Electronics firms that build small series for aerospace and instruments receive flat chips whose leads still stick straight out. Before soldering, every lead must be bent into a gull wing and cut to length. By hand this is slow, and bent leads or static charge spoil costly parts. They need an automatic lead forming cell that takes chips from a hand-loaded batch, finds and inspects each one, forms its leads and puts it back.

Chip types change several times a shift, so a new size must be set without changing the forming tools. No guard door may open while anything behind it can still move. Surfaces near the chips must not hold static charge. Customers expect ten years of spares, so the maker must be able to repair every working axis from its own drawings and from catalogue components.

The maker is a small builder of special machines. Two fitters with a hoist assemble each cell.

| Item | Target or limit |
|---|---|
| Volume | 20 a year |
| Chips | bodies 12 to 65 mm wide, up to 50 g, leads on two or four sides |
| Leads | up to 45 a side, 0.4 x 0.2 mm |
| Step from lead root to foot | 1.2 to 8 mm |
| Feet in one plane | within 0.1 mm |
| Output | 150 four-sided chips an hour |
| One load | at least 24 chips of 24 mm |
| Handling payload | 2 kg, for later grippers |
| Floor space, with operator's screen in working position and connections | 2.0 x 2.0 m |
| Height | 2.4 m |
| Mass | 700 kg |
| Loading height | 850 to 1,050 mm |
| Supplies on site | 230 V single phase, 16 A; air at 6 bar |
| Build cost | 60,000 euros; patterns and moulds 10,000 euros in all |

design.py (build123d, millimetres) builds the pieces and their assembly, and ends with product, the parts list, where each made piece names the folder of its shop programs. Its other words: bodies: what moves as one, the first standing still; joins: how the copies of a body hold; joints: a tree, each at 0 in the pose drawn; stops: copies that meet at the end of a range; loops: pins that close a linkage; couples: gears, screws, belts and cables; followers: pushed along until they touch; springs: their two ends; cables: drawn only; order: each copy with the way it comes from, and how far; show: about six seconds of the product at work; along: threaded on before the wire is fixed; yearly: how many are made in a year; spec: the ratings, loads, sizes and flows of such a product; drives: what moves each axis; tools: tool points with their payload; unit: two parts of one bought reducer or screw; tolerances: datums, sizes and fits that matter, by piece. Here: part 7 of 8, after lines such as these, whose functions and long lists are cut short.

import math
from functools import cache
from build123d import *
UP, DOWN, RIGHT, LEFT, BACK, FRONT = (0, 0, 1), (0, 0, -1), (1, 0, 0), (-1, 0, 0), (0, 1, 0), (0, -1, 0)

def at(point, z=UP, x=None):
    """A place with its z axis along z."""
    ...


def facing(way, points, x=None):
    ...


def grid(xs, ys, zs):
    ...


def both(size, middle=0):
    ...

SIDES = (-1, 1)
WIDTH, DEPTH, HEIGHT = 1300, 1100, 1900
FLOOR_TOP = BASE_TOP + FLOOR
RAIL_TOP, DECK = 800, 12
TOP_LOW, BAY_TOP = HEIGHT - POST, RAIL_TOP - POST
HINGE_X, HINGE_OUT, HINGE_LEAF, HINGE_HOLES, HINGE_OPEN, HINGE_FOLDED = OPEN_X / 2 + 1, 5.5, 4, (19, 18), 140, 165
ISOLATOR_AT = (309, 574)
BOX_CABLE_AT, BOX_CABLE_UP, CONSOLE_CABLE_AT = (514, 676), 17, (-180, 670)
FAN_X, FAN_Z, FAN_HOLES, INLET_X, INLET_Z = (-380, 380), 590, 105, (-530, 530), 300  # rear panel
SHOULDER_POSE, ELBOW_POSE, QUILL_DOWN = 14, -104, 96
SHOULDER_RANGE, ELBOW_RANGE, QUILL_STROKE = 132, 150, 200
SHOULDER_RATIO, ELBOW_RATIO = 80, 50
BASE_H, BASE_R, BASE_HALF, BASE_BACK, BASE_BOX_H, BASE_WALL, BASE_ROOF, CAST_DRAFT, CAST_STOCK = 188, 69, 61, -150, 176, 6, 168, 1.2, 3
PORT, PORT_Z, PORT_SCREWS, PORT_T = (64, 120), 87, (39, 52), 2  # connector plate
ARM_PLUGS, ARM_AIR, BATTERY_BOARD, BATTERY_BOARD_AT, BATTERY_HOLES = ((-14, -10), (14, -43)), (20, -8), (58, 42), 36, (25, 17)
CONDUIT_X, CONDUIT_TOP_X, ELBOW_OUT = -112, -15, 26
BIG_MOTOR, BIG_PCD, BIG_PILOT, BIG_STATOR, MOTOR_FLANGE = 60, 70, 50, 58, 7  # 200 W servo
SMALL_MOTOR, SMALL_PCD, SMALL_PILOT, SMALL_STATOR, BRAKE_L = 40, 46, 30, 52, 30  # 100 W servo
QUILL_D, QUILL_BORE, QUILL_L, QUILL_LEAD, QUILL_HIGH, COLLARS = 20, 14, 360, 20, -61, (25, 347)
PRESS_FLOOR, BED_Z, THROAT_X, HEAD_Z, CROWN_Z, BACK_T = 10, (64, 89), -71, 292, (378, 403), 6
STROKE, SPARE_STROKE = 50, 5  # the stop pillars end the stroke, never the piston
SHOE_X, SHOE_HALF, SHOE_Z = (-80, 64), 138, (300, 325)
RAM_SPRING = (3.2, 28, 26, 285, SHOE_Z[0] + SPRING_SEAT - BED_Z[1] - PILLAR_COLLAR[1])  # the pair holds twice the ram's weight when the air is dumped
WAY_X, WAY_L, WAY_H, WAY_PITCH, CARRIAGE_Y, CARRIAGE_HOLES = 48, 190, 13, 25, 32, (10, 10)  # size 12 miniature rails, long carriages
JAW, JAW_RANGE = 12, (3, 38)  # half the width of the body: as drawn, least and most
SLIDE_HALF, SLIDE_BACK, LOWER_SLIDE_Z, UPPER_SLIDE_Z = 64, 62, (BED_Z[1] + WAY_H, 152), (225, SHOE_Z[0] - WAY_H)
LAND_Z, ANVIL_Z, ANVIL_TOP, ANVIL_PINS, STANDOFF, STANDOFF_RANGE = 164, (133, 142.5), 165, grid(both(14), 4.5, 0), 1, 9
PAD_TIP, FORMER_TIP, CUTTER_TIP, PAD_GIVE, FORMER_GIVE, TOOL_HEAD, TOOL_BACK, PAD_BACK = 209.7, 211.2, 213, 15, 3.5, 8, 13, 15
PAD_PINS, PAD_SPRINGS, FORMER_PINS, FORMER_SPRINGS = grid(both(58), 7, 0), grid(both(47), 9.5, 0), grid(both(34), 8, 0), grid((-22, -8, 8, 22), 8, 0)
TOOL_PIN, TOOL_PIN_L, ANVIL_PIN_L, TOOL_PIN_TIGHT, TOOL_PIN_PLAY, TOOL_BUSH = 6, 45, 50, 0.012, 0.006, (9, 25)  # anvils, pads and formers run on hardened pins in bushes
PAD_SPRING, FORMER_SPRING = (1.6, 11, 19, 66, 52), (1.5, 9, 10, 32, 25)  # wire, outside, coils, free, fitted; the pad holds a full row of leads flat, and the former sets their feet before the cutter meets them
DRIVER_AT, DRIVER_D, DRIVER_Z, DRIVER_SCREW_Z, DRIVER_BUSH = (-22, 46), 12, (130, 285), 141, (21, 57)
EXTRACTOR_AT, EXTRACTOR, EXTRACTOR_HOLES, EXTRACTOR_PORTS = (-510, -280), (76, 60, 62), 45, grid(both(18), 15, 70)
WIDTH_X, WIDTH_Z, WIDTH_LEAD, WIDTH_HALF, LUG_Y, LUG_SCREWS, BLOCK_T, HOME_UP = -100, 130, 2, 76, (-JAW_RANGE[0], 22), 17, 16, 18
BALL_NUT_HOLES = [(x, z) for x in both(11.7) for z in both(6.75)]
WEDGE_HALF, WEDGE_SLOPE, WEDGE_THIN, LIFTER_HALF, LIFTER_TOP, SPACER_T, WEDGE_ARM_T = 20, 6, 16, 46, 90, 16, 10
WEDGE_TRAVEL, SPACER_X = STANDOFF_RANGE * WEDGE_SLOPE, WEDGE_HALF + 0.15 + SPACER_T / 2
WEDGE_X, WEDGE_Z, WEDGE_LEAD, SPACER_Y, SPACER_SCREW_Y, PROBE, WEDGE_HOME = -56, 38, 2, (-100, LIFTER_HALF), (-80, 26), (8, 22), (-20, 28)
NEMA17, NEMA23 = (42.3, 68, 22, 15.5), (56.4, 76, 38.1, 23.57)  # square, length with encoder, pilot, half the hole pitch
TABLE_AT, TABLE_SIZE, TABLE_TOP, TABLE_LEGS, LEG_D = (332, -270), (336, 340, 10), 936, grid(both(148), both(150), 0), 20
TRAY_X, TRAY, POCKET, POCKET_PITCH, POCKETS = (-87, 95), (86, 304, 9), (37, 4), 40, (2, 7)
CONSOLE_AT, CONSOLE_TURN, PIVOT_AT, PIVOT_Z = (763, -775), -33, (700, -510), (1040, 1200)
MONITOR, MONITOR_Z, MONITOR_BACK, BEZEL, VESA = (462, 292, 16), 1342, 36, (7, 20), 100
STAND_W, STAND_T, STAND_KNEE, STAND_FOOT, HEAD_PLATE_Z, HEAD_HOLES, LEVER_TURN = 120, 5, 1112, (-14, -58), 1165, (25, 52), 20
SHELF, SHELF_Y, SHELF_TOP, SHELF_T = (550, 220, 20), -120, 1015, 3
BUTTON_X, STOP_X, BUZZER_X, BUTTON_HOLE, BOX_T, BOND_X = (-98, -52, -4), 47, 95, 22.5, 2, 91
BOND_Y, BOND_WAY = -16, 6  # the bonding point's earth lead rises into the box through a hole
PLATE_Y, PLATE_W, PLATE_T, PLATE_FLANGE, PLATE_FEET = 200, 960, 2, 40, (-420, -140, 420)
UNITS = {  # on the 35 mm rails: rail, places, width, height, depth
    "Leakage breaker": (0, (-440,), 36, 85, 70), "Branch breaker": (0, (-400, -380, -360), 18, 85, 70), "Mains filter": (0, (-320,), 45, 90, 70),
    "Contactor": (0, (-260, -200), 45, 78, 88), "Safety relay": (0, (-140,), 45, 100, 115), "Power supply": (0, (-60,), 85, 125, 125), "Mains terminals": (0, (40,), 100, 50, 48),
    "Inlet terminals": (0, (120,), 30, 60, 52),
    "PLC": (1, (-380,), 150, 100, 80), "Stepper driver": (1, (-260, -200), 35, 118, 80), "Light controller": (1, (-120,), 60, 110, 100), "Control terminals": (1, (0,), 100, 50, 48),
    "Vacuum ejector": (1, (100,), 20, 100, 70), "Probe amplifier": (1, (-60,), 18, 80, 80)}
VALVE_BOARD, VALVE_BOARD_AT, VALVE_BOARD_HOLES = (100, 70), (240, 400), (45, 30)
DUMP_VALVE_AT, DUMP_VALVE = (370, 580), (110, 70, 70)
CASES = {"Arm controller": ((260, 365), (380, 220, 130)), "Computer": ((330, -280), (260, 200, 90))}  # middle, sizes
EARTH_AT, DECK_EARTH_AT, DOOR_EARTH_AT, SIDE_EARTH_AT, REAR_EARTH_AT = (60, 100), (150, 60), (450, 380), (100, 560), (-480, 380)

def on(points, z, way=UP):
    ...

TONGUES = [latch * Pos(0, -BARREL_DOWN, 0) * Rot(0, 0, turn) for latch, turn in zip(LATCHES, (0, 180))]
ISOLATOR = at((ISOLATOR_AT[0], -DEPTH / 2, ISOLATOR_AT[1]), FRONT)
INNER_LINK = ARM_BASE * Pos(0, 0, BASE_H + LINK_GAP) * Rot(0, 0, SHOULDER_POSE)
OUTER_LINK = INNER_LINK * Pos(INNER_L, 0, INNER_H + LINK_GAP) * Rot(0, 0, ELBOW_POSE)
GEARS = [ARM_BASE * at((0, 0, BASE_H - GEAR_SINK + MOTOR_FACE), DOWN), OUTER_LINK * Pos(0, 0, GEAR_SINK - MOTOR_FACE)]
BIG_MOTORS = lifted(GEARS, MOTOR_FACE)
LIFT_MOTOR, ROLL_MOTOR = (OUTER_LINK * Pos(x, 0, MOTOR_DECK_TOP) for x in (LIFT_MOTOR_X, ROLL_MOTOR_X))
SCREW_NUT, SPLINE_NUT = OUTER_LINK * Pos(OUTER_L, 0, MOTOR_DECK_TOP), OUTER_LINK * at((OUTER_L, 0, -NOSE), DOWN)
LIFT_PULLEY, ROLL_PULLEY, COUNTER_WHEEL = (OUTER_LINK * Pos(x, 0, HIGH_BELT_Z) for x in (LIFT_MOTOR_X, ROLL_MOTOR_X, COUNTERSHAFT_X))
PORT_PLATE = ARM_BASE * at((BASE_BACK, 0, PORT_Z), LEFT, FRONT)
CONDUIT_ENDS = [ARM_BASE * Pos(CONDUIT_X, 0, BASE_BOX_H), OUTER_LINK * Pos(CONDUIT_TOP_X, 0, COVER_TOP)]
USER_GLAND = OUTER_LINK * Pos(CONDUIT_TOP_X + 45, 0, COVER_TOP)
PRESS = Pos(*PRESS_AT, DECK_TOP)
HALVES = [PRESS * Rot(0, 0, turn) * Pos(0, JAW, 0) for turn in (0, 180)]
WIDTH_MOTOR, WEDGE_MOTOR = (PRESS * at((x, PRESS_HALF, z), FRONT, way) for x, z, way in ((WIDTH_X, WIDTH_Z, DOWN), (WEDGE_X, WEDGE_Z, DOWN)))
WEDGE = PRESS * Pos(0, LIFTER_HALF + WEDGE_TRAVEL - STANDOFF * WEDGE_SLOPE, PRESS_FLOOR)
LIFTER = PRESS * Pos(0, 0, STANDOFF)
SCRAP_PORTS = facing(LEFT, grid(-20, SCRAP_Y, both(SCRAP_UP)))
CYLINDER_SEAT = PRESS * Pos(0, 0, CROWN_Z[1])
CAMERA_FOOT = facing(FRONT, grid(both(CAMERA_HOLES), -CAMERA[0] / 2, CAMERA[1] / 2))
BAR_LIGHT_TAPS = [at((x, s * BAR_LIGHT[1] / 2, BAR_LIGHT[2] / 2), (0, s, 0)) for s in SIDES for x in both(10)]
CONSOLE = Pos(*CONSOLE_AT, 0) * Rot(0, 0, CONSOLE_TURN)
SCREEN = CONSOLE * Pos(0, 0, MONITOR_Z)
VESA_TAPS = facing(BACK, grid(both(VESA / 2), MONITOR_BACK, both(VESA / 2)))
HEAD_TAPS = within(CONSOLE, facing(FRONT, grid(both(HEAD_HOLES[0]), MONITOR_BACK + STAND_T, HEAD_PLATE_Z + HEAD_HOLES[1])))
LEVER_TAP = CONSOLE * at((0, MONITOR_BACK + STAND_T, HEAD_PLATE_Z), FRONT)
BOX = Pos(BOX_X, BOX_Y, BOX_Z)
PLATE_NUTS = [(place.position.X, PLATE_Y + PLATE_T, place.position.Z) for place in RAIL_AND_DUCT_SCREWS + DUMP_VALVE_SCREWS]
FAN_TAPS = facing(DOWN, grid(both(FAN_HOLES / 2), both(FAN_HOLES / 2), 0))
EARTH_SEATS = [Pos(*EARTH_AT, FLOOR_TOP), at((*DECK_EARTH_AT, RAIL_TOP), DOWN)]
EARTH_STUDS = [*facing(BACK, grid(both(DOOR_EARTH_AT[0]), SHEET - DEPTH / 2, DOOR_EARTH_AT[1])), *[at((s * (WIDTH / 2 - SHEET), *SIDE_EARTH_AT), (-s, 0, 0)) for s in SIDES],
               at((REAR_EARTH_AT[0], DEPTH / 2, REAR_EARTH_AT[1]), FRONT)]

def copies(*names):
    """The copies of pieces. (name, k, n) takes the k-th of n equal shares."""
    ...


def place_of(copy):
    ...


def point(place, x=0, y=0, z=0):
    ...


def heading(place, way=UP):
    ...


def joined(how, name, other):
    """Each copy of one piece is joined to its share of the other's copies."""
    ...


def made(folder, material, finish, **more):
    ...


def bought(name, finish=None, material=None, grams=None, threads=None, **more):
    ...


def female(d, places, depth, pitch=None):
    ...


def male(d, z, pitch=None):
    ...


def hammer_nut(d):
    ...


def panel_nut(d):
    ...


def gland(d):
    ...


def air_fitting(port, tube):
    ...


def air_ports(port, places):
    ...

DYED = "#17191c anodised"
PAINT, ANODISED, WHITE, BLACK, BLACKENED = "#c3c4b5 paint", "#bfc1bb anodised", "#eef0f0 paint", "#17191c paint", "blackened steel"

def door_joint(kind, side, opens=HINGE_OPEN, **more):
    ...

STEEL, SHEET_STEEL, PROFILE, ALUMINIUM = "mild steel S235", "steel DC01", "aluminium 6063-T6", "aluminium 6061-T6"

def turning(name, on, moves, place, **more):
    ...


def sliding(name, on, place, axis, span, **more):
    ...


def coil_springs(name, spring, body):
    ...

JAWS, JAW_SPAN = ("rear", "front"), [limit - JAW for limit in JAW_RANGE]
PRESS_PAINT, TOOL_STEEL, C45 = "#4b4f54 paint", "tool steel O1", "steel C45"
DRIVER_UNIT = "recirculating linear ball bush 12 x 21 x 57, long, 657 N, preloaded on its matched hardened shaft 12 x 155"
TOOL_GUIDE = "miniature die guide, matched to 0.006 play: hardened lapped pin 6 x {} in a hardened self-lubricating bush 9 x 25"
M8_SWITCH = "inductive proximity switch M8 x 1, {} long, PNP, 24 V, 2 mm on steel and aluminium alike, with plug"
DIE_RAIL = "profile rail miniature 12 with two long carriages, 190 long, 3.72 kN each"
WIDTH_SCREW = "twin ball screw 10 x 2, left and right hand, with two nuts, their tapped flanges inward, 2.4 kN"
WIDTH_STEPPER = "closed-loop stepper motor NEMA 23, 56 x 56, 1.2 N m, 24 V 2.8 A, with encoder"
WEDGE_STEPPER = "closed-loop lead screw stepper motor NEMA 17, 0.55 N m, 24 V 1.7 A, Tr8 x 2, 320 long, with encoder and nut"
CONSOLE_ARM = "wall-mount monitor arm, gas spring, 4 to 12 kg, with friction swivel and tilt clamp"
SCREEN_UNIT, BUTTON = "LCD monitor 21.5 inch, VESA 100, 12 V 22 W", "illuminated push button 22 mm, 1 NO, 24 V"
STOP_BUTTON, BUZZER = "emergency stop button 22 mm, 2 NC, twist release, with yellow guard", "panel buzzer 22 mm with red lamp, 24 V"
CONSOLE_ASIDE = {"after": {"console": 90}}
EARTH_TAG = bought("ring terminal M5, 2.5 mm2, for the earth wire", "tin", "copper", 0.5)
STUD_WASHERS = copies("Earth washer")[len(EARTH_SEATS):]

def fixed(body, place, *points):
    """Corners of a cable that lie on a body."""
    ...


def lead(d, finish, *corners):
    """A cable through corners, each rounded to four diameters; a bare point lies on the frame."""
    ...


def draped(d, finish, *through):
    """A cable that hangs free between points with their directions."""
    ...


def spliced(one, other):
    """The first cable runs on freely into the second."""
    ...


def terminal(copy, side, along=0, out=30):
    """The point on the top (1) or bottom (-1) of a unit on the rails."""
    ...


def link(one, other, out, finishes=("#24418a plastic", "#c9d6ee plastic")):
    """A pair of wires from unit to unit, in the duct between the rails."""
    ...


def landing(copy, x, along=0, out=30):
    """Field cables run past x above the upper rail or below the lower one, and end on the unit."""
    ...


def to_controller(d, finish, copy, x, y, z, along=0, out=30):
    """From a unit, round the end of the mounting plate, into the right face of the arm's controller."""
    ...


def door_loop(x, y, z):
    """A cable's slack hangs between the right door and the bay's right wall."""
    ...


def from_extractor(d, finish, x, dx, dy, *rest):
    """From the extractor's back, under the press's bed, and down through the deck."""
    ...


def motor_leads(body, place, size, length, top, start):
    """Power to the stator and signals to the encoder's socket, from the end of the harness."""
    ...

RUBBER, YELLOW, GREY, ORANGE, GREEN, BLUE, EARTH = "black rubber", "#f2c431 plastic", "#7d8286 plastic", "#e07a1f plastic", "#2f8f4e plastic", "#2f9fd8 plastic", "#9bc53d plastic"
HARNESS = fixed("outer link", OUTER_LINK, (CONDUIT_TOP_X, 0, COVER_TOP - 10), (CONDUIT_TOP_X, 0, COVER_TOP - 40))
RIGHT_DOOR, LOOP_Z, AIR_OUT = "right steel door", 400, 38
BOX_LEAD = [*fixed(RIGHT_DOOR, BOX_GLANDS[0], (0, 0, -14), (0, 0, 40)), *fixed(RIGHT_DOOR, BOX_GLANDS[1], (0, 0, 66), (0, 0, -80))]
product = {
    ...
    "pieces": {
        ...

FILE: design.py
        "Die carriage": bought(DIE_RAIL, "ground steel", "bearing steel", 54, female(3, facing(UP, grid(both(CARRIAGE_HOLES[0]), both(CARRIAGE_HOLES[1]), WAY_H)), 3.5)),
        "Carriage screw": bought("ISO4762 M3x16"),
        "Lower slide": made("lower_slide", C45, BLACKENED),
        "Upper slide": made("upper_slide", C45, BLACKENED),
        "Forming anvil": made("forming_anvil", TOOL_STEEL, "ground steel"),
        "Anvil pin": bought(TOOL_GUIDE.format(ANVIL_PIN_L), "ground steel", "bearing steel", 11),
        "Anvil bush": bought(TOOL_GUIDE.format(ANVIL_PIN_L), "ground steel", "bearing steel", 7),
        "Bottom cutter": made("bottom_cutter", TOOL_STEEL, "ground steel"),
        "Scrap fence": made("scrap_fence", C45, BLACKENED),
        "Die screw": bought("ISO4762 M4x20"),
        "Top cutter": made("top_cutter", TOOL_STEEL, "ground steel"),
        "Cutter screw": bought("ISO4762 M4x12"),
        "Cutter dowel": bought("ISO2338 4x16"),
        "Pressure pad": made("pressure_pad", TOOL_STEEL, "ground steel"),
        "Pad pin": bought(TOOL_GUIDE.format(TOOL_PIN_L), "ground steel", "bearing steel", 10),
        "Top former": made("top_former", TOOL_STEEL, "ground steel"),
        "Former pin": bought(TOOL_GUIDE.format(TOOL_PIN_L), "ground steel", "bearing steel", 10),
        "Tool bush": bought(TOOL_GUIDE.format(TOOL_PIN_L), "ground steel", "bearing steel", 7),
        "Pad spring": made("pad_spring", "spring steel", "bright steel"),
        "Former spring": made("former_spring", "spring steel", "bright steel"),
        "Driver pin": bought(DRIVER_UNIT, "ground steel", "bearing steel", 137),
        "Driver set screw, thread lock": bought("ISO4026 M5x10"),
        "Driver bush": bought(DRIVER_UNIT, "ground steel", "bearing steel", 70),
        "Nut lug": made("nut_lug", ALUMINIUM, "aluminium", threads=air_ports("G1/8", SCRAP_PORTS)),
        "Scrap fitting": air_fitting("G1/8", 8),
        "Scrap extractor": bought("air-driven chip extractor with filter cup, two 8 mm inlets, 6 bar, valve 24 V 3 W", "#d9d9d4 paint", "aluminium", 480),
        "Deck fixing screw": bought("ISO7380 M5x12"),
        "Lug screw": bought("ISO4762 M5x20"),
        "Width nut": bought(WIDTH_SCREW, "grey steel", "bearing steel", 49, female(4, on(BALL_NUT_HOLES, 5), 5)),
        "Width nut screw": bought("ISO4762 M4x20"),
        "Width screw": bought(WIDTH_SCREW, "bright steel", "bearing steel", 120),
        "Bearing block": made("bearing_block", ALUMINIUM, "aluminium", threads=female(8, [at((0, 0, HOME_UP), FRONT)], BLOCK_T, 1)),
        "Bearing block screw": bought("ISO4762 M6x30"),
        "Width bearing outer ring": bought("BEARING 608"),
        "Width bearing inner ring": bought("BEARING 608"),
        "Home switch": bought(M8_SWITCH.format(40), "nickel", "brass", 15, male(8, (0, 40), 1)),
        "Home switch nut": bought("panel nut M8 x 1", "nickel", "brass", 3, female(8, [Pos(0, 0, 4)], 4, 1)),
        "Wedge switch": bought(M8_SWITCH.format(60), "nickel", "brass", 20, male(8, (0, 60), 1)),
        "Width coupling": bought("bellows coupling 20 x 30, bores 8 and 8, clamp hubs, 2 N m", "aluminium", "aluminium", 18),
        "Width motor stator": bought(WIDTH_STEPPER, BLACK, "steel", 640),
        "Width motor rotor": bought(WIDTH_STEPPER, "bright steel", "steel", 210),
        "Width motor screw": bought("ISO4762 M4x14"),
        "Standoff motor stator": bought(WEDGE_STEPPER, BLACK, "steel", 330, female(3, facing(UP, grid(both(NEMA17[3]), both(NEMA17[3]), 0)), 4.5)),
        "Standoff motor rotor": bought(WEDGE_STEPPER, "bright steel", "stainless steel 304", 210),
        "Standoff motor screw": bought("ISO4762 M3x16"),
        "Screw bush": made("screw_bush", "phosphor bronze", "bronze"),
        "Wedge": made("wedge", TOOL_STEEL, "ground steel"),
        "Wedge arm": made("wedge_arm", STEEL, BLACKENED),
        "Wedge arm screw": bought("ISO4762 M5x16"),
        "Wedge nut": bought(WEDGE_STEPPER, "brass", "brass", 14),
        "Wedge nut screw": bought("ISO4762 M3x10"),
        "Lifter": made("lifter", TOOL_STEEL, "ground steel"),
        "Standoff probe": bought("fibre-optic displacement probe 8 x 22, 6 mm range, 2 microns, with a 2 mm tip, and a 3 mm rear lead that ends in a 4 mm ferrule", "stainless steel", "stainless steel", 12),
        "Probe set screw": bought("ISO4026 M4x12"),
        "Station housing": made("station_housing", PROFILE, DYED),
        "Station screw": bought("ISO4762 M6x16"),
        "Station camera end": made("station_camera_end", "aluminium 5052-H32", DYED),
        "Station lid": made("station_lid", "aluminium 5052-H32", DYED),
        "Station end screw": bought("ISO7380 M4x10"),
        "Camera shelf": made("camera_shelf", ALUMINIUM, DYED),
        "Camera shelf screw": bought("ISO4762 M4x12"),
        "Mirror block": made("mirror_block", ALUMINIUM, DYED),
        "Mirror block screw": bought("ISO4762 M4x12"),
        "Mirror": bought("first-surface mirror 36 x 24 x 1.1", "chrome", "glass", 2.5),
        "Ring light": bought("LED ring light 70 x 44, white, 24 V 4 W", BLACK, "aluminium", 70),
        "Ring light screw": bought("ISO7380 M3x8"),
        "Camera": bought("machine vision camera 5 megapixel, C-mount, PoE 48 V 3 W", BLACK, "aluminium", 110, female(3, CAMERA_FOOT, 5) + female(25.4, [at((0, 0, 0), DOWN)], 5, 0.794)),
        "Camera lens": bought("C-mount lens 12 mm f/1.8, thread 1-32 UN", "black plastic", "aluminium", 120, male(25.4, (0, 4), 0.794)),
        "Camera screw": bought("ISO4762 M3x12"),
        "Gauge post": made("gauge_post", "stainless steel 303", "stainless steel"),
        "Gauge foot": made("gauge_foot", "brass C360", "brass"),
        "Teach pointer": bought("pointer stylus M5, 70 long", "stainless steel", "stainless steel", 20, male(5, (0, -4.5))),
        "Deck stud": bought("ISO4026 M6x25"),
        "Tray table": made("tray_table", ALUMINIUM, "aluminium", threads=female(12, facing(UP, grid(TRAY_X, 0, TABLE_SIZE[2])), TABLE_SIZE[2], 1)),
        "Table leg": made("table_leg", ALUMINIUM, "aluminium"),
        "Table screw": bought("ISO10642 M6x20"),
        "Tray pin": bought("tapered locating pin 5 x 7, M4 stud, hardened", "ground steel", "bearing steel", 1.6, male(4, (0, -8))),
        "Tray key pin": bought("tapered locating pin 8 x 7, M6 stud, hardened", "ground steel", "bearing steel", 4, male(6, (0, -8))),
        "Chip tray": made("chip_tray", "phenolic laminate", "#8a4a3c plastic"),
        "Chip": bought("ceramic quad flat pack, 52 leads", "#b89a5a paint", "ceramic", 5, prop=True),
        "Tray switch": bought("capacitive proximity switch M12 x 1, PNP, 24 V, 4 mm, with plug", "black plastic", "PBT-GF30", 20, male(12, (0, 42), 1)),
        "Tray switch nut": bought("panel nut M12 x 1", "nickel", "brass", 5, female(12, [Pos(0, 0, 4)], 4, 1)),
        "Scrap bin": made("scrap_bin", "stainless steel 304", "stainless steel"),
        "Bar light": bought("LED bar light 540 x 40, white, 24 V 18 W", "#f4f6fa plastic", "aluminium", 520, female(4, BAR_LIGHT_TAPS, 8)),
        "Light bracket": made("light_bracket", "aluminium 5052-H32", "aluminium"),
        "Bar light screw": bought("ISO7380 M4x8"),
        "Batten": bought("LED batten 470 long, 24 V 7 W", "#ffffff plastic", "PC", 130),
        "Hanger screw": bought("ISO7380 M5x12"),
        "Hanger nut": hammer_nut(5),
        "Camera plate": made("camera_plate", ALUMINIUM, DYED),
        "Camera plate screw": bought("ISO4762 M5x18"),
        "Console wall plate": bought(CONSOLE_ARM, "#8f9193 paint", "aluminium", 420),
        "Console wall screw": bought("ISO7380 M6x16"),
        "Console wall nut": hammer_nut(6),
        "Console arm": bought(CONSOLE_ARM, "#8f9193 paint", "aluminium", 1500, female(5, HEAD_TAPS, 8) + female(8, [LEVER_TAP], 16)),
        "Console stand": made("console_stand", STEEL, "#8f9193 paint"),
        "Console head screw": bought("ISO7380 M5x12"),
        "Clamping lever": bought("adjustable clamping lever M8 x 16, 63 long", "chrome", "zinc", 95, male(8, (0, -16))),
        "Monitor": bought(SCREEN_UNIT, "#1b1d21 plastic", "ABS", 2200, female(4, VESA_TAPS, 9)),
        "Monitor screen": bought(SCREEN_UNIT, "#cfdcf0 plastic", "glass", 320),
        "Monitor screw": bought("ISO7380 M4x12"),
        "Keyboard shelf": made("keyboard_shelf", SHEET_STEEL, "#8c8f88 paint"),
        "Shelf screw": bought("ISO7380 M5x10"),
        "Shelf nut": bought("CLINCH M5"),
        "Keyboard": bought("wireless keyboard, 104 keys", "#1b1d21 plastic", "ABS", 480),
        "Mouse": bought("wireless mouse", "#1b1d21 plastic", "ABS", 85),
        "Blanking plug": bought("blanking plug M20 x 1.5", "#8d9296 plastic", "PA6", 3, male(20, (0, -9), 1.5)),
        "Console gland": gland(20),
        "Side panel nut": panel_nut(20),
        "Button box": made("button_box", SHEET_STEEL, PAINT),
        "Button box bracket": made("button_box_bracket", SHEET_STEEL, PAINT),
        "Button box screw": bought("ISO7380 M4x8"),
        "Button box nut": bought("CLINCH M4"),
        "Bracket screw": bought("ISO7380 M5x8"),
        "Bracket nut": bought("CLINCH M5"),
        "Push button": bought(BUTTON, "chrome", "zinc", 45, male(22, (0, -18), 1.5)),
        "Start cap": bought(BUTTON, "#9db8a0 plastic", "PC", 2),
        "Reset cap": bought(BUTTON, "#f0e23c plastic", "PC", 2),
        "Pause cap": bought(BUTTON, "#c9c4b8 plastic", "PC", 2),
        "Stop guard": bought(STOP_BUTTON, "#f2b431 plastic", "PA6", 70, male(22, (0, -18), 1.5)),
        "Stop mushroom": bought(STOP_BUTTON, "#c8201c plastic", "PA6", 12),
        "Buzzer": bought(BUZZER, "#8e2a26 plastic", "PA6", 25, male(22, (0, -18), 1.5)),
        "Button nut": panel_nut(22),
        "Bonding point": bought("ESD bonding point, two 4 mm sockets, 1 megohm, with an earth lead", "black plastic", "ABS", 45, female(4, facing(UP, grid(both(22), 0, 0)), 8)),
        "Bonding point screw": bought("ISO7380 M4x8"),
        "Box gland": gland(12),
        "Box gland nut": panel_nut(12),
        "Mounting plate": made("mounting_plate", "galvanised steel DX51D", "zinc steel"),
        "Floor screw": bought("ISO7380 M5x10"),
        "Floor nut": bought("CLINCH M5"),
        "Earth tag": EARTH_TAG,
        "Earth washer": bought("toothed lock washer M5, DIN 6798", "zinc steel", "steel", 0.3),
        "Earth screw": bought("ISO7380 M5x8"),
        "Earth stud": bought("weld stud M5 x 10, ISO 13918 PT, steel 4.8, copper plated", "copper plated steel", STEEL, 1.4, male(5, (2, 10))),
        "Earth stud tag": EARTH_TAG,
        "Earth stud nut": bought("ISO4032 M5"),
        "Plate head screw": bought("ISO7380 M5x12"),
        "Plate head nut": hammer_nut(5),
        "DIN rail": bought("top hat rail 35 x 7.5, 620 long", "zinc steel", "steel", 205),
        "Wire duct": bought("slotted wiring duct 50 x 60, 620 long", "#8d9296 plastic", "PVC", 190),
        "Air set": bought("air service unit G1/4: lockable shut-off, filter, regulator 6 bar with gauge", "#d9d9d4 paint", "aluminium", 900),
        "Plate screw": bought("ISO7380 M4x6"),
        "Air set screw": bought("ISO7380 M4x8"),
        "Dump valve": bought("two-channel monitored safety exhaust valve G1/4, soft start, pressure switch, branch port, 24 V 2 x 3 W, category 4", "#d9d9d4 paint", "aluminium", 1400),
        "Plate nut": bought("CLINCH M4"),
        "Leakage breaker": bought("RCBO 2-pole C16, 30 mA, 230 V", "#e4e4df plastic", "PA6 V0", 210),
        "Branch breaker": bought("circuit breaker 1+N C10, 230 V", "#e4e4df plastic", "PA6 V0", 115),
        "Mains filter": bought("mains filter 230 V 16 A", "#9ea3a6 plastic", "PA6 V0", 380),
        "Contactor": bought("safety contactor 18 A, 24 V coil 5 W, mirror contacts", "#3d4146 plastic", "PA6 V0", 480),
        "Safety relay": bought("configurable safety relay 24 V, 6 two-channel inputs, 4 instant and 4 delayed outputs 2 A, manual reset", "#f2c431 plastic", "PA6 V0", 330),
        "Power supply": bought("rail power supply 230 V to 24 V 20 A, 480 W", "#9ea3a6 plastic", "PA6 V0", 1500),
        "Mains terminals": bought("terminal block row 16 x 4 mm2, live, neutral and earth, 32 A", "#8d9296 plastic", "PA6 V0", 170),
        "Inlet terminals": bought("covered terminal block 3 x 6 mm2, live, neutral and earth, 41 A", "#8d9296 plastic", "PA6 V0", 70),
        "PLC": bought("PLC 24 V 12 W, 24 inputs, 16 outputs, 2 analogue inputs, 2 pulse axes, Ethernet", "#3d4146 plastic", "PA6 V0", 520),
        "Stepper driver": bought("closed-loop stepper driver 24 V, 5 A peak, safe torque off", "#1b1d21 plastic", "PA6 V0", 280),
        "Light controller": bought("LED light controller 24 V, 4 channels of 2 A", "#1b1d21 plastic", "PA6 V0", 420),
        "Control terminals": bought("fused terminal block row 16 x 2.5 mm2, 24 V 20 A", "#3a5fa8 plastic", "PA6 V0", 170),
        "Vacuum ejector": bought("vacuum ejector with normally open valve, blow-off and vacuum switch, 24 V 2 W", "#e4e4df plastic", "PA6", 160),
        "Probe amplifier": bought("rail amplifier for a fibre-optic displacement probe, socket for its 4 mm ferrule, 24 V 3 W, output 0 to 10 V", "#1b1d21 plastic", "PA6 V0", 150),
        "Valve board": made("valve_board", "FR4", "green"),
        "Valve board standoff": bought("STANDOFF M3x8"),
        "Valve board screw": bought("ISO4762 M3x6"),
        "Arm controller": bought("four-axis servo controller 230 V 1200 W, 7 A peak an axis, brake output, separate logic supply, safe stop 1, safe torque off, safe position limits", "#3d4146 paint", "steel", 7500),
        "Computer": bought("fanless vision computer 230 V 120 W, 4 PoE ports, 12 V monitor outlet", "#1b1d21 paint", "aluminium", 3800),
        "Fan": bought("axial cooling fan 120 x 25 with M4 inserts, 24 V 4 W", "black plastic", "PBT-GF30", 160, female(4, FAN_TAPS, 10)),
        "Fan screw": bought("ISO7380 M4x10"),
        "Inlet gland": gland(20),
        "Inlet gland nut": panel_nut(20),
    },
    "bodies": {
        "frame": [],
        "left clear door": copies(("Clear door", 0, 2), ("Clear door hinge leaf", 0, 2), ("Clear door screw", 0, 2), ("Clear door backing", 0, 2), ("Door handle", 0, 2),
            ("Handle washer", 0, 2), ("Handle screw", 0, 2), ("Handle cap", 0, 2), ("Lock key", 0, 2), ("Lock key screw", 0, 2)),
        "right clear door": copies(("Clear door", 1, 2), ("Clear door hinge leaf", 1, 2), ("Clear door screw", 1, 2), ("Clear door backing", 1, 2), ("Door handle", 1, 2),
            ("Handle washer", 1, 2), ("Handle screw", 1, 2), ("Handle cap", 1, 2), ("Lock key", 1, 2), ("Lock key screw", 1, 2)),
        "left steel door": copies("Left steel door", ("Steel door hinge leaf", 0, 2), ("Steel door screw", 0, 2), ("Steel door backing", 0, 2), ("Flush latch", 0, 2),
            ("Latch screw", 0, 2), ("Earth stud", 0, 5), ("Earth stud tag", 0, 5), STUD_WASHERS[0], ("Earth stud nut", 0, 5)),

        "right steel door": copies("Right steel door", ("Steel door hinge leaf", 1, 2), ("Steel door screw", 1, 2), ("Steel door backing", 1, 2), ("Flush latch", 1, 2),
            ("Latch screw", 1, 2), "Isolator", "Isolator knob", "Isolator nut", "Isolator shroud", "Button box", "Button box bracket", "Button box screw", "Button box nut",
            "Bracket screw", "Bracket nut", "Push button", "Start cap", "Reset cap", "Pause cap", "Stop guard", "Stop mushroom", "Buzzer", "Button nut",
            "Bonding point", "Bonding point screw", "Box gland", "Box gland nut", ("Earth stud", 1, 5), ("Earth stud tag", 1, 5), STUD_WASHERS[1],
            ("Earth stud nut", 1, 5)),
        "left latch": ["Latch tongue-1"],
        "right latch": ["Latch tongue-2"],
        "inner link": copies("Elbow buffer", ("Stop screw", 0, 2), "Shoulder flexspline", "Elbow flexspline", "Flexspline screw, thread lock", "Output hub",
            "Crossed roller inner ring", "Link screw, thread lock", "Inner link"),
        "outer link": copies(("Stop screw", 1, 2), "Conduit elbow", ("Conduit nut", 1, 2), "Air gland-2", "Air gland nut-2", ("Joint motor stator", 1, 2),
            ("Joint motor encoder", 1, 2), ("Joint motor screw", 1, 2), ("Motor flange", 1, 2), ("Gear housing", 1, 2), ("Motor O-ring", 1, 2),
            ("Flange O-ring", 1, 2), ("Bearing O-ring", 1, 2), "Elbow circular spline", ("Circular spline screw, thread lock", 1, 2),
            ("Crossed roller outer ring", 1, 2), ("Gear unit screw", 1, 2), "Outer link", "Arm cover", "Cover screw", "Motor deck", "Motor deck dowel",
            "Motor deck screw", "Lift motor stator", "Lift motor brake", "Lift motor encoder", "Roll motor stator", "Roll motor encoder", "Quill motor screw", "Quill motor nut",
            "Countershaft bearing outer ring", "Lift belt", "First roll belt", "Second roll belt", "Belt idler", "Idler screw, thread lock", "Screw nut bearing",
            "Spline nut bearing", "Nut bearing screw"),
        "shoulder rotor": copies(("Joint motor rotor", 0, 2), ("Shaft key", 0, 2), ("Generator washer", 0, 2), ("Generator screw, thread lock", 0, 2), "Shoulder wave generator"),
        "elbow rotor": copies(("Joint motor rotor", 1, 2), ("Shaft key", 1, 2), ("Generator washer", 1, 2), ("Generator screw, thread lock", 1, 2), "Elbow wave generator"),
        "lift rotor": copies("Lift motor rotor", "Lift motor pulley", ("Pulley set screw, thread lock", 0, 4)),
        "roll rotor": copies("Roll motor rotor", "Roll motor pulley", ("Pulley set screw, thread lock", 1, 4)),
        "countershaft": copies("Countershaft", "Countershaft wheel", "Countershaft pinion", ("Pulley set screw, thread lock", 2, 4), ("Pulley set screw, thread lock", 3, 4),
            "Countershaft bearing inner ring"),
        "screw nut": copies("Screw nut", "Screw nut pulley", ("Nut pulley screw, thread lock", 0, 2)),
        "spline nut": copies("Spline nut", "Spline nut pulley", ("Nut pulley screw, thread lock", 1, 2)),
        "quill": copies("Quill", "Stop collar", "Tool holder", "Tool set screw, thread lock", "Tool plug, thread sealant", "Tool fitting", "Tool tube", "Nozzle block",
            "Cup fitting", "Suction cup"),
        "ram": copies("Cylinder rod", "Floating joint housing", "Floating joint stud, thread lock", "Shoe screw, thread lock", "Upper shoe", "Guide bush", ("Die rail", 1, 2), ("Die rail screw", 1, 2), ("Die rail dowel", 1, 2), ("Backing bar", 1, 2), ("Die screw", 2, 3)),
        "width": copies(("Die carriage", 0, 4), ("Carriage screw", 0, 4), ("Lower slide", 0, 2), ("Anvil bush", 0, 2), ("Bottom cutter", 0, 2), ("Scrap fence", 0, 2), ("Die screw", 0, 6), ("Cutter dowel", 0, 4),
            ("Driver pin", 0, 2), ("Driver set screw, thread lock", 0, 2), ("Nut lug", 0, 2), ("Scrap fitting", 0, 2), ("Lug screw", 0, 2), ("Width nut", 0, 2), ("Width nut screw", 0, 2)),
        "front jaw": copies(("Die carriage", 1, 4), ("Carriage screw", 1, 4), ("Lower slide", 1, 2), ("Anvil bush", 1, 2), ("Bottom cutter", 1, 2), ("Scrap fence", 1, 2), ("Die screw", 1, 6), ("Cutter dowel", 1, 4),
            ("Driver pin", 1, 2), ("Driver set screw, thread lock", 1, 2), ("Nut lug", 1, 2), ("Scrap fitting", 1, 2), ("Lug screw", 1, 2), ("Width nut", 1, 2), ("Width nut screw", 1, 2)),
        "rear upper slide": copies(("Die carriage", 2, 4), ("Carriage screw", 2, 4), ("Upper slide", 0, 2), ("Top cutter", 0, 2), ("Cutter screw", 0, 2), ("Cutter dowel", 2, 4), ("Pad spring", 0, 2),
            ("Former spring", 0, 2), ("Driver bush", 0, 2), ("Tool bush", 0, 2)),
        "front upper slide": copies(("Die carriage", 3, 4), ("Carriage screw", 3, 4), ("Upper slide", 1, 2), ("Top cutter", 1, 2), ("Cutter screw", 1, 2), ("Cutter dowel", 3, 4), ("Pad spring", 1, 2),
            ("Former spring", 1, 2), ("Driver bush", 1, 2), ("Tool bush", 1, 2)),
        "rear anvil": copies(("Forming anvil", 0, 2), ("Anvil pin", 0, 2)),
        "front anvil": copies(("Forming anvil", 1, 2), ("Anvil pin", 1, 2)),
        "rear pad": copies(("Pressure pad", 0, 2), ("Pad pin", 0, 2)),
        "front pad": copies(("Pressure pad", 1, 2), ("Pad pin", 1, 2)),
        "rear former": copies(("Top former", 0, 2), ("Former pin", 0, 2)),
        "front former": copies(("Top former", 1, 2), ("Former pin", 1, 2)),
        "width screw": copies("Width screw", "Width bearing inner ring", "Width coupling", "Width motor rotor"),
        "standoff screw": copies("Standoff motor rotor"),
        "wedge": copies("Wedge", "Wedge arm", "Wedge arm screw", "Wedge nut", "Wedge nut screw"),
        "standoff": copies("Lifter", "Standoff probe", "Probe set screw"),
        "console": copies("Console arm", "Console stand", "Console head screw", "Clamping lever", "Monitor", "Monitor screen", "Monitor screw", "Keyboard shelf", "Shelf screw",
            "Shelf nut", "Keyboard", "Mouse"),
    },
    "joins": [
        *[[tie, beam, "weld"] for tie in copies("Base tie") for beam in copies("Base beam")],  # MIG fillets
        *joined("weld", "Beam cap", "Base beam"),
        *joined("weld", "Foot plate", "Base beam"),
        *[["Bay floor-1", beam, "weld"] for beam in copies("Base beam")],  # stitched
        ["Door keeper-1", "Base beam-1", "weld"],
        *[join for kind in ("Rear", "Side") for other in (f"{kind} window", f"{kind} window frame") for join in joined("glue", f"{kind} window tape", other)],
        *joined("press", "Handle cap", "Door handle"),
        *joined("glue", "Roof foam", "Roof"),
        *[[bush, "Deck-1", "press"] for bush in copies("Arm cable bush", "Cable bush")[:-1]],
        ["Riser tube-1", "Riser foot-1", "weld"], ["Riser tube-1", "Riser head-1", "weld"],
        *joined("press", "Arm dowel", "Riser head"),
        *joined("press", "Motor deck dowel", "Outer link"),
        *joined("press", "Battery board standoff", "Connector plate"),
        ["Countershaft bearing outer ring-1", "Outer link-1", "press"], ["Countershaft bearing outer ring-2", "Motor deck-1", "press"],
        *joined("press", "Countershaft bearing inner ring", "Countershaft"),  # a push fit with retaining compound
        *joined("clamp", "Stop collar", "Quill"),
        ["Tool tube-1", "Tool holder-1", "glue"], ["Tool tube-1", "Nozzle block-1", "glue"],  # anaerobic retainer, which also seals
        ["Wedge stop-1", "Press floor-1", "press"], ["Screw bush-1", "Press front wall-1", "press"], ["Press back bush-1", "Press back-1", "press"], ["Cable bush-5", "Press floor-1", "press"],
        *[[strip, wall, "weld"] for strip in copies("Valve box tray", "Valve box hood") for wall in copies("Valve box wall")],
        *joined("clamp", "Reed switch", "Cylinder body"),
        *joined("press", "Guide post", "Press bed"),
        *joined("glue", "Guide bush", "Upper shoe"),
        *joined("press", "Driver pin", "Lower slide"),
        *joined("glue", "Driver bush", "Upper slide"),
        *joined("glue", "Tool bush", "Upper slide"),
        *joined("glue", "Anvil bush", "Lower slide"),
        *joined("press", "Anvil pin", "Forming anvil"),
        *joined("press", "Pad pin", "Pressure pad"),
        *joined("press", "Former pin", "Top former"),
        *[[dowel, seat, "press"] for name, seats_in in (("Cutter dowel", ("Lower slide", "Upper slide")), ("Die rail dowel", ("Press bed", "Upper shoe")), ("Frame dowel", ("Press bed", "Press crown")))
          for k, seat in enumerate(copies(*seats_in)) for dowel in copies(name)[2 * k:2 * k + 2]],
        *joined("press", "Width bearing outer ring", "Bearing block"),
        *joined("press", "Width bearing inner ring", "Width screw"),  # a push fit up to the shoulder, with retaining compound
        ["Width coupling-1", "Width screw-1", "clamp"], ["Width coupling-1", "Width motor rotor-1", "clamp"],
        ["Mirror-1", "Mirror block-1", "glue"],
        *joined("rests", "Chip tray", "Tray table"),
        *joined("rests", "Chip", "Chip tray-1"),
        ["Scrap bin-1", "Deck-1", "rests"],
        *joined("press", "Shelf nut", "Keyboard shelf"),
        *joined("press", "Button box nut", "Button box"),
        *joined("press", "Bracket nut", "Button box bracket"),
        ["Keyboard-1", "Keyboard shelf-1", "rests"], ["Mouse-1", "Keyboard shelf-1", "rests"],
        *joined("press", "Floor nut", "Bay floor"),
        *joined("press", "Valve board standoff", "Mounting plate"),
        *[[nut, "Mounting plate-1" if k < len(PLATE_NUTS) else "Rear panel-1", "press"] for k, nut in enumerate(copies("Plate nut"))],
        *[[stud, sheet, "weld"] for stud, sheet in zip(copies("Earth stud"), copies("Left steel door", "Right steel door", "Side panel", "Rear panel"))],
        *[[copy, f"DIN rail-{row + 1}", "snap"] for name, (row, *_) in UNITS.items() for copy in copies(name)],
    ],
    "joints": [
        # castors, buttons, the isolator's knob, the guard locks' bolts and the fans move inside their bought units, and have no joints here
        door_joint("clear", -1, HINGE_FOLDED),
        door_joint("clear", 1, **CONSOLE_ASIDE),
        door_joint("steel", -1, after={"left latch": 90}),
        door_joint("steel", 1, after={"right latch": 90}),
        *[{**turning(f"{side} latch", f"{side} steel door", f"{side} latch", tongue, range=[0, 90], holds_by=[f"Flush latch-{k}", f"Latch tongue-{k}"]), "axis": list(way)}
          for k, side, tongue, way in zip((1, 2), ("left", "right"), TONGUES, (BACK, FRONT))],
        # the arm's own ranges; in the cell its controller's safe position limits keep the tool off the windows and the press
        turning("shoulder", "frame", "inner link", INNER_LINK, range=[-SHOULDER_RANGE - SHOULDER_POSE, SHOULDER_RANGE - SHOULDER_POSE]),
        turning("shoulder rotor", "frame", "shoulder rotor", GEARS[0]),
        turning("elbow", "inner link", "outer link", OUTER_LINK, range=[-ELBOW_RANGE - ELBOW_POSE, ELBOW_RANGE - ELBOW_POSE]),
        turning("elbow rotor", "outer link", "elbow rotor", GEARS[1]),
        turning("roll", "outer link", "spline nut", SPLINE_NUT, range=[-360, 360]),
        turning("countershaft", "outer link", "countershaft", COUNTER_WHEEL),
        turning("roll rotor", "outer link", "roll rotor", ROLL_MOTOR),
        {"name": "lift", "type": "slide", "on": "spline nut", "moves": "quill", "at": point(SPLINE_NUT), "axis": list(UP), "range": [QUILL_DOWN - QUILL_STROKE, QUILL_DOWN]},
        turning("screw nut", "outer link", "screw nut", SCREW_NUT),
        turning("lift rotor", "outer link", "lift rotor", LIFT_MOTOR),
        sliding("ram", "frame", CYLINDER_SEAT, UP, (-STROKE, 0)),
        sliding("width", "frame", PRESS * Pos(0, JAW + CARRIAGE_Y, BED_Z[1]), BACK, JAW_SPAN),
        {**turning("width screw", "frame", "width screw", WIDTH_MOTOR), "axis": list(BACK)},
        sliding("front jaw", "frame", PRESS * Pos(0, -JAW - CARRIAGE_Y, BED_Z[1]), FRONT, JAW_SPAN),
        sliding("wedge", "frame", WEDGE, FRONT, (-STANDOFF * WEDGE_SLOPE, WEDGE_TRAVEL - STANDOFF * WEDGE_SLOPE)),
        {**turning("standoff screw", "frame", "standoff screw", WEDGE_MOTOR), "axis": list(BACK)},
        sliding("standoff", "frame", LIFTER * Pos(0, 0, BED_Z[0]), UP, (-STANDOFF, STANDOFF_RANGE - STANDOFF)),
        *[joint for side, half, lower in zip(JAWS, HALVES, ("width", "front jaw")) for joint in (
            sliding(f"{side} anvil", lower, half * Pos(0, ANVIL_PINS[0][1], ANVIL_Z[0]), UP, (-STANDOFF, STANDOFF_RANGE - STANDOFF)),
            sliding(f"{side} upper slide", "ram", half * Pos(0, CARRIAGE_Y, SHOE_Z[0]), heading(half, BACK), JAW_SPAN),
            sliding(f"{side} pad", f"{side} upper slide", half * Pos(0, PAD_PINS[0][1], UPPER_SLIDE_Z[1]), UP, (0, PAD_GIVE)),
            sliding(f"{side} former", f"{side} upper slide", half * Pos(0, FORMER_PINS[0][1], UPPER_SLIDE_Z[1]), UP, (0, FORMER_GIVE)))],
        turning("console", "frame", "console", Pos(*PIVOT_AT, sum(PIVOT_Z) / 2), range=[0, 90], holds_by=["Console wall plate-1", "Console arm-1"]),  # the arm's lift and the head's tilt are drawn fixed
    ],
    "stops": [
        {"joint": "left clear door", "at": 0, "between": ["Lock key-1", "Guard lock-1"]},
        {"joint": "right clear door", "at": 0, "between": ["Lock key-3", "Guard lock-3"]},
        {"joint": "left steel door", "at": 0, "between": ["Left steel door-1", "Door keeper-1"]},
        {"joint": "right steel door", "at": 0, "between": ["Right steel door-1", "Door keeper-1"]},
        {"joint": "ram", "at": -STROKE, "between": ["Upper shoe-1", "Stop pillar-1"]},
        {"joint": "ram", "at": 0, "between": ["Cylinder rod-1", "Cylinder body-1"]},
        {"joint": "width", "at": JAW_SPAN[0], "between": ["Nut lug-1", "Nut lug-2"]},
        {"joint": "width", "at": JAW_SPAN[1], "between": ["Lower slide-1", "Pillar collar-2"]},
        {"joint": "wedge", "at": -STANDOFF * WEDGE_SLOPE, "between": ["Wedge arm-1", "Wedge stop-1"]},
        {"joint": "wedge", "at": WEDGE_TRAVEL - STANDOFF * WEDGE_SLOPE, "between": ["Wedge arm-1", "Wedge spacer-1"]},
    ],
    "loops": [
        *[{"between": [f"{side} upper slide", lower], "type": "slot", "at": point(half, *DRIVER_AT, UPPER_SLIDE_Z[0] + 12), "axis": list(RIGHT), "along": list(UP)}
          for side, half, lower in zip(JAWS, HALVES, ("width", "front jaw"))],
    ],
    "couples": [
        {"follows": "shoulder rotor", "drive": "shoulder", "ratio": -SHOULDER_RATIO, "between": ["Shoulder wave generator-1", "Shoulder flexspline-1"], "unit": True},
        {"follows": "elbow rotor", "drive": "elbow", "ratio": ELBOW_RATIO, "between": ["Elbow wave generator-1", "Elbow flexspline-1"], "unit": True},
        {"follows": "countershaft", "drive": "roll", "between": ["Countershaft pinion-1", "Spline nut pulley-1"], "belt": "Second roll belt-1"},
        {"follows": "roll rotor", "drive": "countershaft", "between": ["Roll motor pulley-1", "Countershaft wheel-1"], "belt": "First roll belt-1"},
        {"follows": "screw nut", "drive": "lift", "ratio": -360 / QUILL_LEAD, "between": ["Screw nut-1", "Quill-1"], "unit": True},  # the nut also turns with the roll, to keep the height; only the lift is coupled here
        {"follows": "lift rotor", "drive": "screw nut", "between": ["Lift motor pulley-1", "Screw nut pulley-1"], "belt": "Lift belt-1"},
        {"follows": "width screw", "drive": "width", "ratio": -360 / WIDTH_LEAD, "between": ["Width screw-1", "Width nut-1"], "unit": True},
        {"follows": "front jaw", "drive": "width screw", "ratio": -WIDTH_LEAD / 360, "between": ["Width nut-2", "Width screw-1"], "unit": True},
        {"follows": "standoff screw", "drive": "wedge", "ratio": 360 / WEDGE_LEAD, "between": ["Standoff motor rotor-1", "Wedge nut-1"], "unit": True},
    ],
    "followers": [
        {"joint": "standoff", "between": ["Lifter-1", "Wedge-1"], "toward": -1},
        *[follower for k, side in enumerate(JAWS, 1) for follower in (
            {"joint": f"{side} anvil", "between": [f"Anvil pin-{2 * k}", "Lifter-1"], "toward": -1},
            {"joint": f"{side} pad", "between": [f"Pressure pad-{k}", f"Forming anvil-{k}"], "toward": -1},
            {"joint": f"{side} former", "between": [f"Top former-{k}", f"Bottom cutter-{k}"], "toward": -1})],
    ],
    "springs": [
        *[{"copy": copy, "from": ["frame", point(place_of(copy))], "to": ["ram", point(place_of(copy), z=RAM_SPRING[4])]} for copy in copies("Ram spring")],
        *coil_springs("Pad spring", PAD_SPRING, "pad"),
        *coil_springs("Former spring", FORMER_SPRING, "former"),
    ],
    "drives": [
        {"joint": "shoulder", "by": ["Joint motor stator-1", "Joint motor rotor-1"], "rated": 34, "peak": 74, "speed": 420},
        {"joint": "elbow", "by": ["Joint motor stator-2", "Joint motor rotor-2"], "rated": 24, "peak": 56, "speed": 720},
        {"joint": "lift", "by": ["Lift motor stator-1", "Lift motor rotor-1"], "rated": 130, "peak": 250, "speed": 1100, "brake": True, "with": "roll"},
        {"joint": "roll", "by": ["Roll motor stator-1", "Roll motor rotor-1"], "rated": 2, "peak": 3, "speed": 2000},
        {"joint": "ram", "by": ["Cylinder body-1", "Cylinder rod-1"], "rated": 6000, "peak": 6700, "speed": 100},
        {"joint": "width", "by": ["Width motor stator-1", "Width motor rotor-1"], "rated": 800, "peak": 1600, "speed": 10},
        {"joint": "wedge", "by": ["Standoff motor stator-1", "Standoff motor rotor-1"], "rated": 250, "peak": 500, "speed": 12},
    ],
    # Supply rails
    #   230 V 16 A, 2.5 mm2: inlet gland, covered inlet terminals, isolator on the door, RCBO, filter, mains terminals, then three 10 A breakers:
    #     1 to the arm controller's logic, and through both contactors in series to its drives (5.2 A); 2 to the 24 V supply (2.4 A);
    #     3 to the computer (0.6 A), which feeds the monitor 12 V and both cameras by PoE.
    #   24 V 20 A: supply, fused control terminals, then PLC, safety relay, stepper drivers, light controller, probe amplifier, fans; valve board, dump valve and guard locks only through the safety relay.
    #   3.6 V: 2/3 A lithium cell on the battery board in the arm's base, for the four absolute encoders.
    #   Earth: inlet terminals, mains terminals, then a wire each to filter, 24 V supply, arm controller, computer, bay floor, deck (with press and arm), both steel doors, the three lower panels and the wrist strap's bonding point.
    #     Profiles, roof and window frames, which carry 24 V only, are bonded by their serrated hammer nuts. Wires to the doors hang in a loop.
    #   Air 6 bar: air set on the rear panel, inlet gland, dump valve, then ram valve with cylinder, and scrap extractor; a branch ahead of its spools feeds the ejector, so that a stop keeps the chip.
    # Loads and inputs
    #   Shoulder, elbow, lift and roll motors (200, 200, 100, 100 W, 5.5 A peak), their encoders and the lift brake (24 V 0.3 A): arm controller, power and signal cables, base connectors of two sizes, conduit.
    #   Width (2.8 A) and standoff (1.7 A) steppers with their encoders: one driver and one cable each.
    #   Ram valve, scrap extractor, ejector (0.13 A each): valve board, switched by the PLC; the extractor runs at the foot of each stroke.
    #   Standoff probe: its fibre ends in the probe amplifier, whose 0 to 10 V go to an analogue input of the PLC.
    #   Reed switches, both home switches, vacuum switch, tray switches, start and pause buttons, buzzer, stack light, the safety relay's state: PLC.
    #   Stop and reset buttons, and the door and bolt contacts of the four guard locks, two channels each: safety relay, which also reads back the contactors and both spools of the dump valve.
    #     At once it drops both coils of the dump valve, the valve board and the steppers' torque, and tells the arm's controller to brake;
    #     after 0.5 s it takes the arm's torque off and drops both contactors, and after 1 s, with the press vented, it frees the guard locks.
    #     Without power they stay locked; a tool turns each one's release through the hole in the door, which opens its bolt contacts too.
    #   PLC and arm controller have a cable of their own: the ram goes down only while the cup is clear of the die, and the arm in only while the upper reed switch is made.
    #   Bar lights, ring light, battens: light controller. Fans (0.17 A each): control terminals.
    "cables": [
        # mains
        lead(9, RUBBER, (INLET_X[0], DEPTH / 2 + 60, INLET_Z), (INLET_X[0], PLATE_Y - 30, INLET_Z), *landing("Inlet terminals-1", INLET_X[0], -8)),
        *[lead(9, RUBBER, *fixed(RIGHT_DOOR, ISOLATOR, (6 * s, 6 * s, -56), (6 * s, 6 * s, -y - DEPTH / 2)), *door_loop(dx, y, ISOLATOR_AT[1] + 6 * s), *landing(unit, HINGE_X - 30 + dx, along, out))
          for s, dx, y, unit, along, out in ((1, 0, -432, "Inlet terminals-1", 8, 30), (-1, -12, -420, "Leakage breaker-1", 0, 44))],
        *link("Inlet terminals-1", "Mains terminals-1", 16, (EARTH,)),
        *[wire for unit, out in (("Mains filter-1", 16), ("Power supply-1", 12)) for wire in link("Mains terminals-1", unit, out, (EARTH,))],
        *[wire for k, pair in enumerate((("Leakage breaker-1", "Mains filter-1"), ("Mains filter-1", "Mains terminals-1"), *[("Mains terminals-1", breaker) for breaker in copies("Branch breaker")],
                                         ("Branch breaker-1", "Contactor-1"), ("Contactor-1", "Contactor-2"), ("Branch breaker-2", "Power supply-1")))
          for wire in link(*pair, 20 + 4 * k, ("#6b4326 plastic", BLUE))],
        to_controller(8, RUBBER, "Contactor-2", 505, 420, 320),
        to_controller(6, RUBBER, "Branch breaker-1", 505, 400, 320, out=40),
        to_controller(3, EARTH, "Mains terminals-1", 505, 440, 320, 38),
        lead(3, EARTH, *landing("Mains terminals-1", 172, 44)[::-1], (172, -110, BAY_TOP - 20), (172, -110, 270), (225, -110, 270), (225, -180, 270)),
        lead(6, RUBBER, *landing("Branch breaker-3", 180, out=40)[::-1], (180, -120, BAY_TOP - 20), (180, -120, 290), (240, -120, 290), (240, -180, 290)),
        lead(3, EARTH, *landing("Mains terminals-1", 165, 30)[::-1], (165, EARTH_AT[1], BAY_TOP - 20), (165, EARTH_AT[1], FLOOR_TOP + 2), (EARTH_AT[0] + 5, EARTH_AT[1], FLOOR_TOP + 2)),
        lead(3, EARTH, *landing("Mains terminals-1", DECK_EARTH_AT[0] + 30, 22)[::-1], (DECK_EARTH_AT[0] + 30, DECK_EARTH_AT[1], BAY_TOP - 20), (DECK_EARTH_AT[0] + 30, DECK_EARTH_AT[1], RAIL_TOP - 2), point(EARTH_SEATS[1], 5, 0, 2)),
        *[lead(3, EARTH, *landing("Mains terminals-1", s * 505, 14 * s)[::-1], (s * 505, -400, BAY_TOP - 20), (s * 505, -400, 250), (s * 505, -480, 250),
               *fixed(f"{side} steel door", stud, (s * 40, 0, 50), (s * 30, 0, 2), (s * 5, 0, 2))) for s, side, stud in zip(SIDES, ("left", "right"), EARTH_STUDS)],
        *[lead(3, EARTH, *landing("Mains terminals-1", s * 590, 6 * s)[::-1], (s * 590, SIDE_EARTH_AT[0] + 40, BAY_TOP - 20), (s * 590, SIDE_EARTH_AT[0] + 40, SIDE_EARTH_AT[1]), point(stud, 40, 0, 2), point(stud, 5, 0, 2))
          for s, stud in zip(SIDES, EARTH_STUDS[2:])],
        lead(3, EARTH, *landing("Mains terminals-1", -510, -22)[::-1], (-510, 400, BAY_TOP - 20), (-510, 400, FLOOR_TOP + 30), *fixed("frame", EARTH_STUDS[4], (40, -40, 60), (30, 0, 2), (5, 0, 2))),
        # 24 V and control
        *[wire for k, pair in enumerate((*[("Control terminals-1", unit) for unit in copies("PLC", "Light controller", "Safety relay", "Power supply", "Stepper driver")],
                                         *[("Safety relay-1", unit) for unit in copies("Stepper driver", "Contactor", "PLC")], *[("PLC-1", unit) for unit in copies("Stepper driver", "Vacuum ejector")]))
          for wire in link(*pair, 12 + 3 * k)],
        *[wire for unit, out in (("Control terminals-1", 30), ("PLC-1", 54)) for wire in link(unit, "Probe amplifier-1", out)],
        to_controller(6, YELLOW, "Safety relay-1", 495, 300, 320, 16, 45),  # stop and safe torque off, two channels each
        to_controller(6, GREY, "PLC-1", 490, 280, None, 45, 42),
        *[lead(5, YELLOW, *landing("Safety relay-1", x, 8 * s, AIR_OUT)[::-1], (x, PLATE_Y - AIR_OUT, DUMP_VALVE_AT[1] + DUMP_VALVE[1] / 2 + 36))
          for s, x in zip(SIDES, both(22, DUMP_VALVE_AT[0]))],  # a coil and its spool's switch each
        lead(4, YELLOW, *landing("Safety relay-1", 180, -16, 13)[::-1], (180, PLATE_Y - 13, 335), (VALVE_BOARD_AT[0] - 27, PLATE_Y - 13, 335), (VALVE_BOARD_AT[0] - 27, PLATE_Y - 13, VALVE_BOARD_AT[1] - 30)),
        lead(6, GREY, (VALVE_BOARD_AT[0] - 17, PLATE_Y - 13, VALVE_BOARD_AT[1] - 30), *landing("PLC-1", VALVE_BOARD_AT[0] - 17, 65, 13)),
        from_extractor(4, GREY, EXTRACTOR_AT[0] - 15, -5, 12, (VALVE_BOARD_AT[0] + 25, 60, 452), (VALVE_BOARD_AT[0] + 25, PLATE_Y - 13, 452), (VALVE_BOARD_AT[0] + 25, PLATE_Y - 13, VALVE_BOARD_AT[1] + 30)),
        lead(4, GREY, (VALVE_BOARD_AT[0] - 25, PLATE_Y - 13, VALVE_BOARD_AT[1] + 30), (VALVE_BOARD_AT[0] - 25, PLATE_Y - 13, 460), (100, PLATE_Y - 13, 460), terminal("Vacuum ejector-1", 1, 0, 13)),
        lead(5, GREY, (300, -180, 275), *landing("PLC-1", 300, 55, 50)),
        lead(5, GREY, (420, -180, 275), (420, -120, 275), (495, -120, 275), (495, 330, 275), (CASES["Arm controller"][0][0] + CASES["Arm controller"][1][0] / 2, 330, 275)),
        *[lead(4, GREY, (x + s * 60, DEPTH / 2 - 14, FAN_Z), (s * 500, DEPTH / 2 - 14, FAN_Z), (s * 500, 400, FLOOR_TOP + 50), *landing("Control terminals-1", s * 500, 20 * s)) for s, x in zip(SIDES, FAN_X)],
        # button box, wrist strap and console
        *[lead(6, RUBBER, *BOX_LEAD, *door_loop(dx, -460, BOX_CABLE_AT[1] - 60), *rest) for dx, rest in (  # one sheath, whose cores part behind the door
            (12, landing("Safety relay-1", HINGE_X - 18, 0, 60)), (19, [(HINGE_X - 11, 145, BAY_TOP - 20), *landing("PLC-1", HINGE_X - 11, -60, 55)]))],
        {**lead(6, EARTH, *fixed(RIGHT_DOOR, BOX, (BOND_X, BOND_Y, 0), (BOND_X, BOND_Y, BOX_CABLE_UP), (BOND_X + 8, 0, BOX_CABLE_UP)), *BOX_LEAD,
                *door_loop(25, -460, BOX_CABLE_AT[1] - 60), *landing("Mains terminals-1", HINGE_X - 5, -30)), "d": 2},  # the wrist strap's earth is a core of that sheath
        draped(4, BLUE, *[(RIGHT_DOOR, point(BOX, BOND_X - 10, y, z), way) for y, z, way in ((-20, -18, FRONT), (-48, -44, DOWN), (-20, -250, DOWN), (0, -505, DOWN))]),
        draped(7, BLUE, *[(RIGHT_DOOR, point(BOX, BOND_X - 10 + x, 0, z), way) for x, z, way in ((0, -505, (-1, 0, -1.5)), (-24, -555, DOWN), (0, -580, RIGHT), (24, -555, UP), (0, -505, (-1, 0, 1.5)))]),
        draped(12, RUBBER, ("console", point(SCREEN, -85, MONITOR_BACK, -60), heading(CONSOLE, (0, 0.5, -1))), ("console", point(CONSOLE, -50, 56, HEAD_PLATE_Z), DOWN), ("console", point(CONSOLE, -48, 52, SHELF_TOP), DOWN),
               ("frame", (713, -590, 944), (-0.3, 1, -0.1)), ("frame", (WIDTH / 2 + 12, -440, 935), (-0.1, 1, -0.4)), ("frame", (WIDTH / 2 + 30, CONSOLE_CABLE_AT[0] - 20, 820), (0.2, 0.4, -1)),
               ("frame", (WIDTH / 2 + 66, CONSOLE_CABLE_AT[0], CONSOLE_CABLE_AT[1] + 42), DOWN), *[("frame", (WIDTH / 2 + x, *CONSOLE_CABLE_AT), LEFT) for x in (24, -12)],
               ("frame", (585, -260, 560), (0, -0.4, -1)), ("frame", (560, -300, 330), DOWN), ("frame", (CASES["Computer"][0][0] + CASES["Computer"][1][0] / 2, -300, 275), LEFT)),
        # arm
        *[lead(d, colour, point(PORT_PLATE, x, y - 22, PORT_T + 32), (*point(PORT_PLATE, x, y, PORT_T + 32)[:2], FLOOR_TOP + CASES["Arm controller"][1][2])) for (x, y), d, colour in zip(ARM_PLUGS, (9, 8), (ORANGE, GREEN))],
        *[lead(4, colour, *fixed("frame", PORT_PLATE, (*plug, -14), (*plug, -60)), *fixed("frame", BIG_MOTORS[0], (-20, 50, z), (0, 50, z), (0, BIG_MOTOR / 2 + reach, z)))
          for plug, colour, z, reach in zip(ARM_PLUGS, (ORANGE, GREEN), (BIG_STATOR - 12, BIG_STATOR + 7), (0, 5))],
        *[spliced(lead(6, colour, *fixed("frame", PORT_PLATE, (*plug, -9), (*plug, BASE_BACK - CONDUIT_X)), *fixed("frame", CONDUIT_ENDS[0], (0, y, -45), (0, y, 40), (0, y, 170))),
                  lead(6, colour, *fixed("outer link", CONDUIT_ENDS[1], (0.8 * y, -70, ELBOW_OUT), (0.8 * y, 0, ELBOW_OUT)), HARNESS[0]))
          for plug, colour, y in zip((*ARM_PLUGS, ARM_AIR), (ORANGE, GREEN, RUBBER), (5, 0, -5))],
        lead(2, "#c8201c plastic", *fixed("frame", PORT_PLATE, (18, BATTERY_BOARD_AT - 14, -12), (18, BATTERY_BOARD_AT - 14, -28), (*ARM_PLUGS[1], -28), (*ARM_PLUGS[1], -14))),
        draped(19, RUBBER, ("frame", point(CONDUIT_ENDS[0], z=30), UP), ("frame", point(CONDUIT_ENDS[0], z=170), UP),
               *[("outer link", point(CONDUIT_ENDS[1], 0, y, ELBOW_OUT), heading(OUTER_LINK, BACK)) for y in (-70, -30)]),
        *motor_leads("outer link", BIG_MOTORS[1], BIG_MOTOR, BIG_STATOR, BIG_STATOR, HARNESS),
        *motor_leads("outer link", ROLL_MOTOR, SMALL_MOTOR, SMALL_STATOR, SMALL_STATOR, HARNESS),
        *[lead(3, colour, *HARNESS, *fixed("outer link", LIFT_MOTOR, (-125, 44, 85), (-60, 42, z + 6), (0, 36, z), (0, SMALL_MOTOR / 2 + reach, z)))
          for colour, z, reach in ((ORANGE, SMALL_STATOR - 12, 0), (GREY, SMALL_STATOR + BRAKE_L / 2, 0), (GREEN, SMALL_STATOR + BRAKE_L + 7, 5))],
        lead(6, RUBBER, *HARNESS, *fixed("outer link", USER_GLAND, (0, 0, -40), (0, 0, 14))),
